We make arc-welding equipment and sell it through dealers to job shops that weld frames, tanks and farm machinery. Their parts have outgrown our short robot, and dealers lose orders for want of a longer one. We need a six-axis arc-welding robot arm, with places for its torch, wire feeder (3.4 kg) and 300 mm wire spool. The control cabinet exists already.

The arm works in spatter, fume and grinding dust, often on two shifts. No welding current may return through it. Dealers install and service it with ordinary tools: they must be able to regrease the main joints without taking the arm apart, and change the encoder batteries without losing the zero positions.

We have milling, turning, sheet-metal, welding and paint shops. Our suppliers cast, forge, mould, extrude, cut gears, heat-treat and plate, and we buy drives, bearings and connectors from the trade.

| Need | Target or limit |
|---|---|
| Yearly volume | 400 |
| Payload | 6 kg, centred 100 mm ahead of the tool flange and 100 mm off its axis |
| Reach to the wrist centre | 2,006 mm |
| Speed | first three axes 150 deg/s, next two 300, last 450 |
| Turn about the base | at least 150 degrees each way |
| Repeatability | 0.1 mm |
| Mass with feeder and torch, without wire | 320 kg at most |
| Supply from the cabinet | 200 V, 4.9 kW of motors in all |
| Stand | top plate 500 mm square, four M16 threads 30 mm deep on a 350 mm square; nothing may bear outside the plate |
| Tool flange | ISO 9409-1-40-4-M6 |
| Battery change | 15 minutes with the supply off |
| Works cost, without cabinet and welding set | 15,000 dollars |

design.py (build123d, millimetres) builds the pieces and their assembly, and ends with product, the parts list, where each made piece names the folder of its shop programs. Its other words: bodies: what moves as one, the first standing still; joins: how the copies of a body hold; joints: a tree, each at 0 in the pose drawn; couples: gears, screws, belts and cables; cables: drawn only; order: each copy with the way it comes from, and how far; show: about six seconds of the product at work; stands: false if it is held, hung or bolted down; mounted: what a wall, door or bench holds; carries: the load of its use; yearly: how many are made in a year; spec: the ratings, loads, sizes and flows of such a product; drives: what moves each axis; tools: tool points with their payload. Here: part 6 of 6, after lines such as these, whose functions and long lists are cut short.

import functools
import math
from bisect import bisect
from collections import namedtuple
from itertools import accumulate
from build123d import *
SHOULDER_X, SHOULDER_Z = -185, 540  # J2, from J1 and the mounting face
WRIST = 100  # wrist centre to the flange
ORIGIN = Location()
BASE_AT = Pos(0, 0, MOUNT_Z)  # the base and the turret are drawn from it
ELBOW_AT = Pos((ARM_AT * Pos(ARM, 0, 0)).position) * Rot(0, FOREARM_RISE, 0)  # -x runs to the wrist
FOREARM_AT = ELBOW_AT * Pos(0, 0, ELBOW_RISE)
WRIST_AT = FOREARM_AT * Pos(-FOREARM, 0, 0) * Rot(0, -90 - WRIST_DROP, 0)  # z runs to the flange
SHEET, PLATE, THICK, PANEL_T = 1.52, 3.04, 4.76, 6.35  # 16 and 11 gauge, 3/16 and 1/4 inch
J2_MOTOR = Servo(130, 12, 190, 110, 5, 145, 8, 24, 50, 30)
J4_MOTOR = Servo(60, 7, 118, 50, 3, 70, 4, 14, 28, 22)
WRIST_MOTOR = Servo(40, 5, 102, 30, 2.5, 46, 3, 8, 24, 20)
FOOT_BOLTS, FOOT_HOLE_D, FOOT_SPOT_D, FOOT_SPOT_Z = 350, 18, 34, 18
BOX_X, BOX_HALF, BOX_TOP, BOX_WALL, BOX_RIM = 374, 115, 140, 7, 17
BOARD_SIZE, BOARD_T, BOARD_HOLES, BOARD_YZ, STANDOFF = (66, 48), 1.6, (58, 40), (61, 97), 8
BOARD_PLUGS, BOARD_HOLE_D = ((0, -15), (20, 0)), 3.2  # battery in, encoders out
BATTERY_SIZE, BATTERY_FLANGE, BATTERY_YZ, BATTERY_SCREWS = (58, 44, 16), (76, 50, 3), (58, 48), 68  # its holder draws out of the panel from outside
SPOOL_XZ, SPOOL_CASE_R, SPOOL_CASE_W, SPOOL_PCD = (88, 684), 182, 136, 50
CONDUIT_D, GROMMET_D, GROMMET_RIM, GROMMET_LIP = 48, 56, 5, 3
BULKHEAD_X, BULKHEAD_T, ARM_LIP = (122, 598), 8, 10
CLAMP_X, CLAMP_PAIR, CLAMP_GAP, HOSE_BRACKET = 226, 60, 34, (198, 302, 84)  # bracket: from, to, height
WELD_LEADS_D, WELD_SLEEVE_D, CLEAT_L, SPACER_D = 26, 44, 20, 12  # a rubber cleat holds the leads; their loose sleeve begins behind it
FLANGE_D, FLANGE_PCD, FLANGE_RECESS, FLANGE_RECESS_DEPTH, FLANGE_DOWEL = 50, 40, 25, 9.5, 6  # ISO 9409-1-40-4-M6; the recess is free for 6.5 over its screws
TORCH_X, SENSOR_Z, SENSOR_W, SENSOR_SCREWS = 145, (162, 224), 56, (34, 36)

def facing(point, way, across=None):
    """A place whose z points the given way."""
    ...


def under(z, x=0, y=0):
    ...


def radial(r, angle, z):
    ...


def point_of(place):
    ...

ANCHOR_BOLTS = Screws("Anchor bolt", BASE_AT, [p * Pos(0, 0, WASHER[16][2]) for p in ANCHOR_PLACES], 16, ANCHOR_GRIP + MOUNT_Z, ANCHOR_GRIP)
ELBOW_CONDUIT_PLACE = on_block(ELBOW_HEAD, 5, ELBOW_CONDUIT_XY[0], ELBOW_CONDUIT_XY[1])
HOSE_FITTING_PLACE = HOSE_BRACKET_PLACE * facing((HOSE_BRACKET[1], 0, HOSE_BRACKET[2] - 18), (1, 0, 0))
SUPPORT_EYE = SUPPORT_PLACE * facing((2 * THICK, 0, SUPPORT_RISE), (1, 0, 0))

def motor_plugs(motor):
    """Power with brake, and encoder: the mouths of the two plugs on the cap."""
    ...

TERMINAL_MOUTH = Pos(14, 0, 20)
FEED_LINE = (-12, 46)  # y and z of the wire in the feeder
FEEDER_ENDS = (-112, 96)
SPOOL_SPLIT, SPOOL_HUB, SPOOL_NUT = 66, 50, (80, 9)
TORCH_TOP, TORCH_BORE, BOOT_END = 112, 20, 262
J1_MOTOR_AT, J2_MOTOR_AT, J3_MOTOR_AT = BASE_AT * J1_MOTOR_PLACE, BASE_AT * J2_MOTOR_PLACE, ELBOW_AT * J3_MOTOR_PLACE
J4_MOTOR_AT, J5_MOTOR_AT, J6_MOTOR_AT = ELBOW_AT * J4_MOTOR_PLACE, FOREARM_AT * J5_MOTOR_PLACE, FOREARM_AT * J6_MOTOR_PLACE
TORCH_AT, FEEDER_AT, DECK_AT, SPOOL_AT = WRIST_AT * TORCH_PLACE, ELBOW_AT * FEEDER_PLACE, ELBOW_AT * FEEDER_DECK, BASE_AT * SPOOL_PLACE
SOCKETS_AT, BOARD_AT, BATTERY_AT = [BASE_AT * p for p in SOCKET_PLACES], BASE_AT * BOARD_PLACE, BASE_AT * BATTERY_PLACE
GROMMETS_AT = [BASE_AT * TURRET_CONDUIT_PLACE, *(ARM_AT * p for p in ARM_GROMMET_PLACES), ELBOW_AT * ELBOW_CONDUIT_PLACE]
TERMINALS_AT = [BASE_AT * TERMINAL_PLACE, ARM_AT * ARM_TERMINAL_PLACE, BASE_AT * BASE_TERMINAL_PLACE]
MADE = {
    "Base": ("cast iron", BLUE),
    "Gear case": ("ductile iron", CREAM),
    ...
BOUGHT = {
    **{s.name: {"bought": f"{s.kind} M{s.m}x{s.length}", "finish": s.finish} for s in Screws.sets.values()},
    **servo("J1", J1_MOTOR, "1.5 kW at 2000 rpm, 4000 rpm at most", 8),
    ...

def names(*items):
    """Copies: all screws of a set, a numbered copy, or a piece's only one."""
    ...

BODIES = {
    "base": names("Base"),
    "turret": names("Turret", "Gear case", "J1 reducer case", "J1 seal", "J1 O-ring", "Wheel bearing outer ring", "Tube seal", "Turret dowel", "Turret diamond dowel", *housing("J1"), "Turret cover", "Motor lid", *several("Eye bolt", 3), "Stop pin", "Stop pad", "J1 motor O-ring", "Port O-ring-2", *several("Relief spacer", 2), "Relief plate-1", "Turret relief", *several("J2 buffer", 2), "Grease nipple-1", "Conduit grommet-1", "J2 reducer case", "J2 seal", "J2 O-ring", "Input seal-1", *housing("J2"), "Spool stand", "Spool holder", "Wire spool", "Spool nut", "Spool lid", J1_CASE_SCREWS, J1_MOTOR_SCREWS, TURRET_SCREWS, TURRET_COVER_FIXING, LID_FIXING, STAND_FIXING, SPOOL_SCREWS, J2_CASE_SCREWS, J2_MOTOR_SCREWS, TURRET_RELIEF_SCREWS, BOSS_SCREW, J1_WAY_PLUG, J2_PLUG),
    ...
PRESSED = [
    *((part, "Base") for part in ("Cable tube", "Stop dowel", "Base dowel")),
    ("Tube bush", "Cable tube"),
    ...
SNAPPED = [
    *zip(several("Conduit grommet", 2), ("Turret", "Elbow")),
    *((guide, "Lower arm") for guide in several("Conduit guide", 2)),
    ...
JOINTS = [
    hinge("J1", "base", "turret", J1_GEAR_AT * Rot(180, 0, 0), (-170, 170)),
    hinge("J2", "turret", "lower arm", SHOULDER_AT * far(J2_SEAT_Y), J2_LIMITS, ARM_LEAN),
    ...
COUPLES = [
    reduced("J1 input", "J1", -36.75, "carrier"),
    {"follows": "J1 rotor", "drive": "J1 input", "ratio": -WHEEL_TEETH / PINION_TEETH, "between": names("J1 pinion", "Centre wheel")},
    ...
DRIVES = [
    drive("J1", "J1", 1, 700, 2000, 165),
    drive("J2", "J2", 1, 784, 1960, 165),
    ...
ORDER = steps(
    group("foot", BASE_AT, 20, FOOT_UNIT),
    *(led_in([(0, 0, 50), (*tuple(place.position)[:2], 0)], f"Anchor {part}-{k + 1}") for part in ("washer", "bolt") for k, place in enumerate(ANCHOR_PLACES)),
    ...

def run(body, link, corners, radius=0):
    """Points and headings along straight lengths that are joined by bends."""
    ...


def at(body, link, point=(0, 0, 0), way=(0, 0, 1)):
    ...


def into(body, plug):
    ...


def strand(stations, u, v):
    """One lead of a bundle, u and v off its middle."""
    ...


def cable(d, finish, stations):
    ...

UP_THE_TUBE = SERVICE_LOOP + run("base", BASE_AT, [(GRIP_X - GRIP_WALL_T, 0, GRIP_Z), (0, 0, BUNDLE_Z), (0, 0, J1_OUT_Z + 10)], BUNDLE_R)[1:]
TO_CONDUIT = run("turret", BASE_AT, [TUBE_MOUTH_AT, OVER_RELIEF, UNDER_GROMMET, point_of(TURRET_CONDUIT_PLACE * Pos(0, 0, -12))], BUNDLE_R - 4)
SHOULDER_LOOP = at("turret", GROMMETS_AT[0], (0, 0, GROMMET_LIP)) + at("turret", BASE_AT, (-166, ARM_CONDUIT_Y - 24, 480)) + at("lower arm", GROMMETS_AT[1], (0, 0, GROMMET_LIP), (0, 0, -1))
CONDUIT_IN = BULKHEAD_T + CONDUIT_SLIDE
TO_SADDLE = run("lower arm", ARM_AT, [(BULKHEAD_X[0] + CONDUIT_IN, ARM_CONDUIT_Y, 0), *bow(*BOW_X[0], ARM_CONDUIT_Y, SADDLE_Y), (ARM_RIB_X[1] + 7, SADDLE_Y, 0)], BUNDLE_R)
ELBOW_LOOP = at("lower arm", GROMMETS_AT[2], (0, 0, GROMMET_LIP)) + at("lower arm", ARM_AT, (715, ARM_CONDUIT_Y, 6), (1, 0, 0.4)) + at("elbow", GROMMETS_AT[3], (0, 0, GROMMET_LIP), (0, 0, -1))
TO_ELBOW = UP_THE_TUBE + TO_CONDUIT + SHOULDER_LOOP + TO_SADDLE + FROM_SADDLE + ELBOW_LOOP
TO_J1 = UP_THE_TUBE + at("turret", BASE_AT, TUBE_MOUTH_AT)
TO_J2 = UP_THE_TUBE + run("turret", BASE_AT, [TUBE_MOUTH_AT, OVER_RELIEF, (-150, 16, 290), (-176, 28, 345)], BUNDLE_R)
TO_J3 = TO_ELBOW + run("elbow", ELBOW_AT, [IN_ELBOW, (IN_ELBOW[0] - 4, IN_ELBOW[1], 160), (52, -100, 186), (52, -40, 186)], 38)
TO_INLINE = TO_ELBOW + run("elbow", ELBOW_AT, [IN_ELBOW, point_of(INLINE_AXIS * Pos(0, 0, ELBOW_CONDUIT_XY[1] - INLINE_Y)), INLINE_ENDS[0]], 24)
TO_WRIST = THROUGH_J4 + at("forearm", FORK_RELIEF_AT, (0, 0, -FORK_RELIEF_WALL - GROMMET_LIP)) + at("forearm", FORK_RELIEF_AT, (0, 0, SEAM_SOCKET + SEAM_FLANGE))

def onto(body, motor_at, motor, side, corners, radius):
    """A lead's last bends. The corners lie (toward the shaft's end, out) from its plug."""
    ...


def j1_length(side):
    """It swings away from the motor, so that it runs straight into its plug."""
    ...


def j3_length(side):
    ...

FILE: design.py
ROUTES = {
    "J1": lambda side: (TO_J1, j1_length(side)),
    "J2": lambda side: (TO_J2, run("turret", BASE_AT * Pos(SHOULDER_X + 24 * side - 12, 0, 0), [(0, 40, 404), (0, 40, 446), (0, 80, 446)], 28) + onto("turret", J2_MOTOR_AT, J2_MOTOR, side, [(32, 30), (0, 30)], 28)),
    "J3": lambda side: (TO_J3, j3_length(side)),
    "J4": lambda side: (TO_ELBOW + at("elbow", ELBOW_AT * ELBOW_CONDUIT_PLACE, (0, 0, -10), (0, 0, -1)), run("elbow", J4_MOTOR_AT * Pos(motor_plugs(J4_MOTOR)[side].position), [(50, -30, 20), (44, 0, 0), (0, 0, 0)], 22)),
    "J5": lambda side: (TO_INLINE, []),
    "J6": lambda side: (TO_INLINE, []),
}
WRIST_ROUTES = {
    "J5": lambda side: run("forearm", J5_MOTOR_AT * Pos(motor_plugs(WRIST_MOTOR)[side].position), [(110, 40 * side - 20, 0), (26, 40 * side - 20, 0), (12, 0, 0), (0, 0, 0)], 18.5),
    "J6": lambda side: into("forearm", J6_MOTOR_AT * motor_plugs(WRIST_MOTOR)[side]),
}
LEAD_COLOURS = ("#d9741e plastic", "#3c7a46 plastic")
LEADS = {"J1": [(9, 7.5, 10), (5, -2, 13)], "J2": [(9, -8, 9), (5, -12, 1)], "J3": [(9, 11, -1), (5, 7, -8)], "J4": [(6, 0, -8.5), (5, -7, -6.5)], "J5": [(6, -3.1, 2.6), (5, -2.6, -3)], "J6": [(6, 3.1, 2.6), (5, 2.6, -3)]}  # diameter, and place in the bundle


def lead(axis, side):
    """Side 0 carries power and brake, side 1 the encoder."""
    (d, u, v), (bundle, end) = LEADS[axis][side], ROUTES[axis](side)
    pin = at("base", SOCKETS_AT[side], (u / 2 - 4, v + 4, -14), (0, 0, -1))
    return cable(d, LEAD_COLOURS[side], pin + strand(bundle, u, v) + end)


def wrist_lead(axis, side):
    """It goes on from the in-line connector in the elbow, so that the wrist and the J4 belt come off without the harness."""
    d, u, v = LEADS[axis][side]
    return cable(d, LEAD_COLOURS[side], strand(TO_WRIST, u, v) + WRIST_ROUTES[axis](side))


FEED_Y, FEED_Z = FEED_LINE
# The torch cable slides in its support, and draws on the bow behind it as the wrist turns. It runs outside the arm, so with a torch on,
# the controller's soft limits for J4 and J6 are set to its slack; the joints' ranges are those of the bare robot.
over_forearm = lambda y, z: [
    *at("elbow", FOREARM_AT, (-500, y - 36, z + 300), (-1, 0.1, 0)),
    *at("forearm", FOREARM_AT * SUPPORT_EYE, (y, z, GROMMET_LIP + 10), (0, 0, -1)),
    *at("forearm", FOREARM_AT * SUPPORT_EYE, (y, z, -THICK - GROMMET_LIP - 10), (0, 0, -1)),
    *at("forearm", FOREARM_AT, (-1090 - z / 2, y, z + 130), (-1, 0, -0.3)),
]
# The wire's conduit hangs in a loop of 2.1 m; its ends are never more than 1.6 m apart.
WIRE_LOOP = [
    *at("turret", SPOOL_AT * radial(SPOOL_CASE_R, -90, SPOOL_SPLIT / 2)),
    *at("turret", BASE_AT, (160, 340, 1120), (0.5, 1, 0)),
    *at("lower arm", BASE_AT, (540, 370, 610), (0.6, -1, 0)),
    *at("elbow", FEEDER_AT, (330, 270, -170), (-0.1, -0.1, 1)),
    *at("elbow", FEEDER_AT, (230, 130, 40), (-0.4, -1, 0.2)),
    *into("elbow", FEEDER_AT * facing((FEEDER_ENDS[1], FEED_Y, FEED_Z), (1, 0, 0))),
]
SLEEVE_MOUTH = at("elbow", DECK_AT, (CLAMP_X + 80, 0, 6), (1, 0, -0.3))

board_plug = lambda k, x=0: BOARD_AT * Pos(*BOARD_PLUGS[k], BOARD_T + 7) * Pos(x, 0)
EARTH_PIN_AT = SOCKETS_AT[0] * under(-14, -4, -38)
BASE_EARTH_LEAD = run("base", ORIGIN, [(EARTH_PIN_AT * Pos(-2, 0, z)).position for z in (0, 16)] + [(BASE_AT * Pos(x, -96, z)).position for x, z in ((350, 30), (350, 100), (316, 100))] + [(TERMINALS_AT[2] * TERMINAL_MOUTH * Pos(0, 0, z)).position for z in (22, 0)], 12)


def battery_lead(x):
    """Its loop lets the holder come 80 mm out of the panel."""
    holder, plug = (BATTERY_AT * Pos(-x, 10, -BATTERY_SIZE[2])).position, board_plug(0, x).position
    loop = [Vector(BOX_X - 26 + x, y, z) for y, z in ((holder.Y, holder.Z), (holder.Y + 38, holder.Z), (holder.Y + 38, plug.Z + 24), (plug.Y, plug.Z))]
    return run("base", ORIGIN, [holder, *loop, plug], 6)


# Supply: the cabinet's six amplifiers, fed from 200 V three-phase, reach the power socket; 24 V 3 A for the brakes comes with them.
#   The cabinet's two-channel stop circuit opens the contactor before the amplifiers and the brake relay.
# Power leads (U, V, W, earth and brake pair), each from the power socket to its motor's plug: J1 1.5 kW 9 A, 27 A peak, and J2 2 kW 11 A,
#   33 A peak (2.5 mm2, a 40 A pin a phase); J3 1 kW 6 A, 18 A peak (1.5 mm2, two 10 A pins a phase); J4 200 W 1.6 A, 5 A peak, and J5 and
#   J6 100 W 1 A, 3 A peak (0.5 mm2, a 10 A pin a phase). With the brakes they take 27 of the 36 small pins.
# All leads are fine ETFE cores for 150 C in loose sleeves, rated for 360 degrees a metre each way. Between the grip in the box and the
#   relief in the turret they lie free for 483 mm, with one bend and no clip; J1 twists this length by 170, which is 352 degrees a metre.
# Encoder leads (5 V 0.15 A each, serial pair, 3.6 V back-up): from the signal socket to each encoder's plug.
# Back-up: battery pack 3.6 V, to the board's J1, through its fuse and diode to J2, and on to the signal socket; 0.6 mA.
#   The board's capacitor of 1.5 F holds the encoders for 20 minutes while the pack is changed: two screws, from outside.
# Welding: 350 A, gas, the feeder's 24 V 4 A and the shock sensor's 24 V contact come in the yellow bundle and the blue hose from
#   the cell's wall; the torch cable and the red sensor lead go on from the feeder. Feeder and torch are both insulated from the robot.
# Earth: the green lead goes to the connector panel; each power lead earths its motor and the link that carries it; the base and the lower
#   arm, which carry no motor, have leads of 4 and 2.5 mm2 from the power socket's earth pin. The cabinet's breakers guard the supply.
CABLES = [
    *(lead(axis, side) for axis in LEADS for side in (0, 1)),
    *(wrist_lead(axis, side) for axis in WRIST_ROUTES for side in (0, 1)),
    cable(3, "#4fae7c plastic", at("base", EARTH_PIN_AT, (2, 0, 0)) + strand(UP_THE_TUBE + TO_CONDUIT + SHOULDER_LOOP + TO_SADDLE, -4.5, -12.5) + run("lower arm", TERMINALS_AT[1] * TERMINAL_MOUTH, [(-40, 0, 16), (0, 0, 16), (0, 0, 0)], 12)),
    cable(4, "#4fae7c plastic", BASE_EARTH_LEAD),
    cable(CONDUIT_D, "#2e2e30 plastic", at("turret", GROMMETS_AT[0], (0, 0, -BULKHEAD_T)) + SHOULDER_LOOP + at("lower arm", GROMMETS_AT[1], (0, 0, -CONDUIT_IN), (0, 0, -1))),
    cable(CONDUIT_D, "#2e2e30 plastic", at("lower arm", GROMMETS_AT[2], (0, 0, -CONDUIT_IN)) + ELBOW_LOOP + at("elbow", GROMMETS_AT[3], (0, 0, -BULKHEAD_T), (0, 0, -1))),
    *(cable(1.6, colour, battery_lead(x)) for colour, x in (("red plastic", -1.25), ("black plastic", 1.25))),
    cable(3, "grey plastic", at("base", board_plug(1)) + at("base", board_plug(1), (24, 16, 22), (1, 0, 0)) + at("base", board_plug(1), (74, 16, 22), (1, 0, 0)) + into("base", SOCKETS_AT[1] * under(-14, 6, 28))),
    cable(8, "#4fae7c plastic", at("base", TERMINALS_AT[0] * TERMINAL_MOUTH) + at("base", BASE_AT, (480, 34, 92), (1, 0, -0.45)) + at("base", BASE_AT, (610, 34, 8), (1, 0, -0.5))),
    cable(28, "black rubber", at("elbow", FEEDER_AT, (FEEDER_ENDS[0], FEED_Y, FEED_Z), (-1, 0, 0)) + over_forearm(0, -3) + into("flange", TORCH_AT * under(TORCH_TOP))),
    cable(5, "red plastic", at("elbow", FEEDER_AT, (-84, 6, 70), (-1, 0, 0)) + over_forearm(7, 12.5) + into("flange", TORCH_AT * under(SENSOR_Z[0], 0, 21))),
    cable(WELD_LEADS_D, "black rubber", at("elbow", FEEDER_AT, (88, 4, 20), (1, 0, 0)) + [station for x in (-30, CLEAT_L / 2) for station in at("elbow", DECK_AT, (CLAMP_X + x, 0, CLAMP_GAP / 2), (1, 0, 0))] + SLEEVE_MOUTH),
    cable(WELD_SLEEVE_D, "#b48a28 plastic", SLEEVE_MOUTH + at("elbow", DECK_AT, (470, 0, -65), (1, 0, -0.35)) + at("elbow", DECK_AT, (640, 0, -95), (1, 0, 0))),
    cable(8, "#2f86d8 plastic", at("elbow", FEEDER_AT, (88, 4, 92), (1, 0, 0)) + at("elbow", ELBOW_AT * HOSE_FITTING_PLACE, (0, 0, -16)) + at("elbow", ELBOW_AT * HOSE_FITTING_PLACE, (0, 0, 20)) + at("elbow", DECK_AT, (494, 0, 13), (1, 0, -1)) + at("elbow", DECK_AT, (600, 0, -140), (0.6, 0, -1))),
    cable(12, "black rubber", WIRE_LOOP),
]

ROBOT_KG, WELDING_GEAR_KG = 250, 30  # feeder, torch, spool and their brackets: estimated
GAS_WAY = {"of": "argon", "bar": 4, "bore": 6, **{mouth: point_of(ELBOW_AT * HOSE_FITTING_PLACE * Pos(0, 0, z)) for mouth, z in (("in", 18), ("out", -14))}}  # the union; before and after it the gas runs in hoses

product = {
    "name": "Six-axis arc-welding robot",
    "yearly": 400,
    "pieces": {**{name: {"folder": name.lower().replace(" ", "_"), "material": material, "finish": finish} for name, (material, finish) in MADE.items()}, **BOUGHT},
    "bodies": BODIES,
    "joins": [[*names(*pair), how] for pairs, how in ((PRESSED, "press"), (SNAPPED, "snap")) for pair in pairs],
    "joints": JOINTS,
    "couples": COUPLES,
    "drives": DRIVES,
    "tools": [{"on": "Tool flange-1", "at": point_of(WRIST_AT * Pos(0, 0, WRIST)), "payload_kg": 6}],
    "cables": CABLES,
    "order": ORDER,
    "show": [
        {"move": {"J1": 40, "J2": -70, "J3": 40, "J5": 20}, "seconds": 1.5},
        {"move": {"J1": 30, "J2": -88, "J3": 42, "J4": 25, "J5": 30, "J6": 40}, "seconds": 0.8},
        {"move": {"J1": -30, "J4": -25, "J6": -40}, "seconds": 2, "steady": True},
        {"move": {"J1": -135, "J2": -55, "J3": 25, "J4": 0, "J5": 10, "J6": 0}, "seconds": 1.3},
        {"move": {"J1": 0, "J2": 0, "J3": 0, "J5": 0}, "seconds": 1.5},
    ],
    "stands": False,
    "mounted": names("Base", ANCHOR_BOLTS),
    "carries": [{"on": ["Tool flange-1"], "newtons": 60}],
    "spec": {"grams": 1000 * (ROBOT_KG + WELDING_GEAR_KG), "volts": 200, "watts": 4900, "mates": [["Tool flange-1", f"PCD {FLANGE_PCD}"], ["Base-1", f"holes {FOOT_BOLTS}"]], "flows": [GAS_WAY]},
}
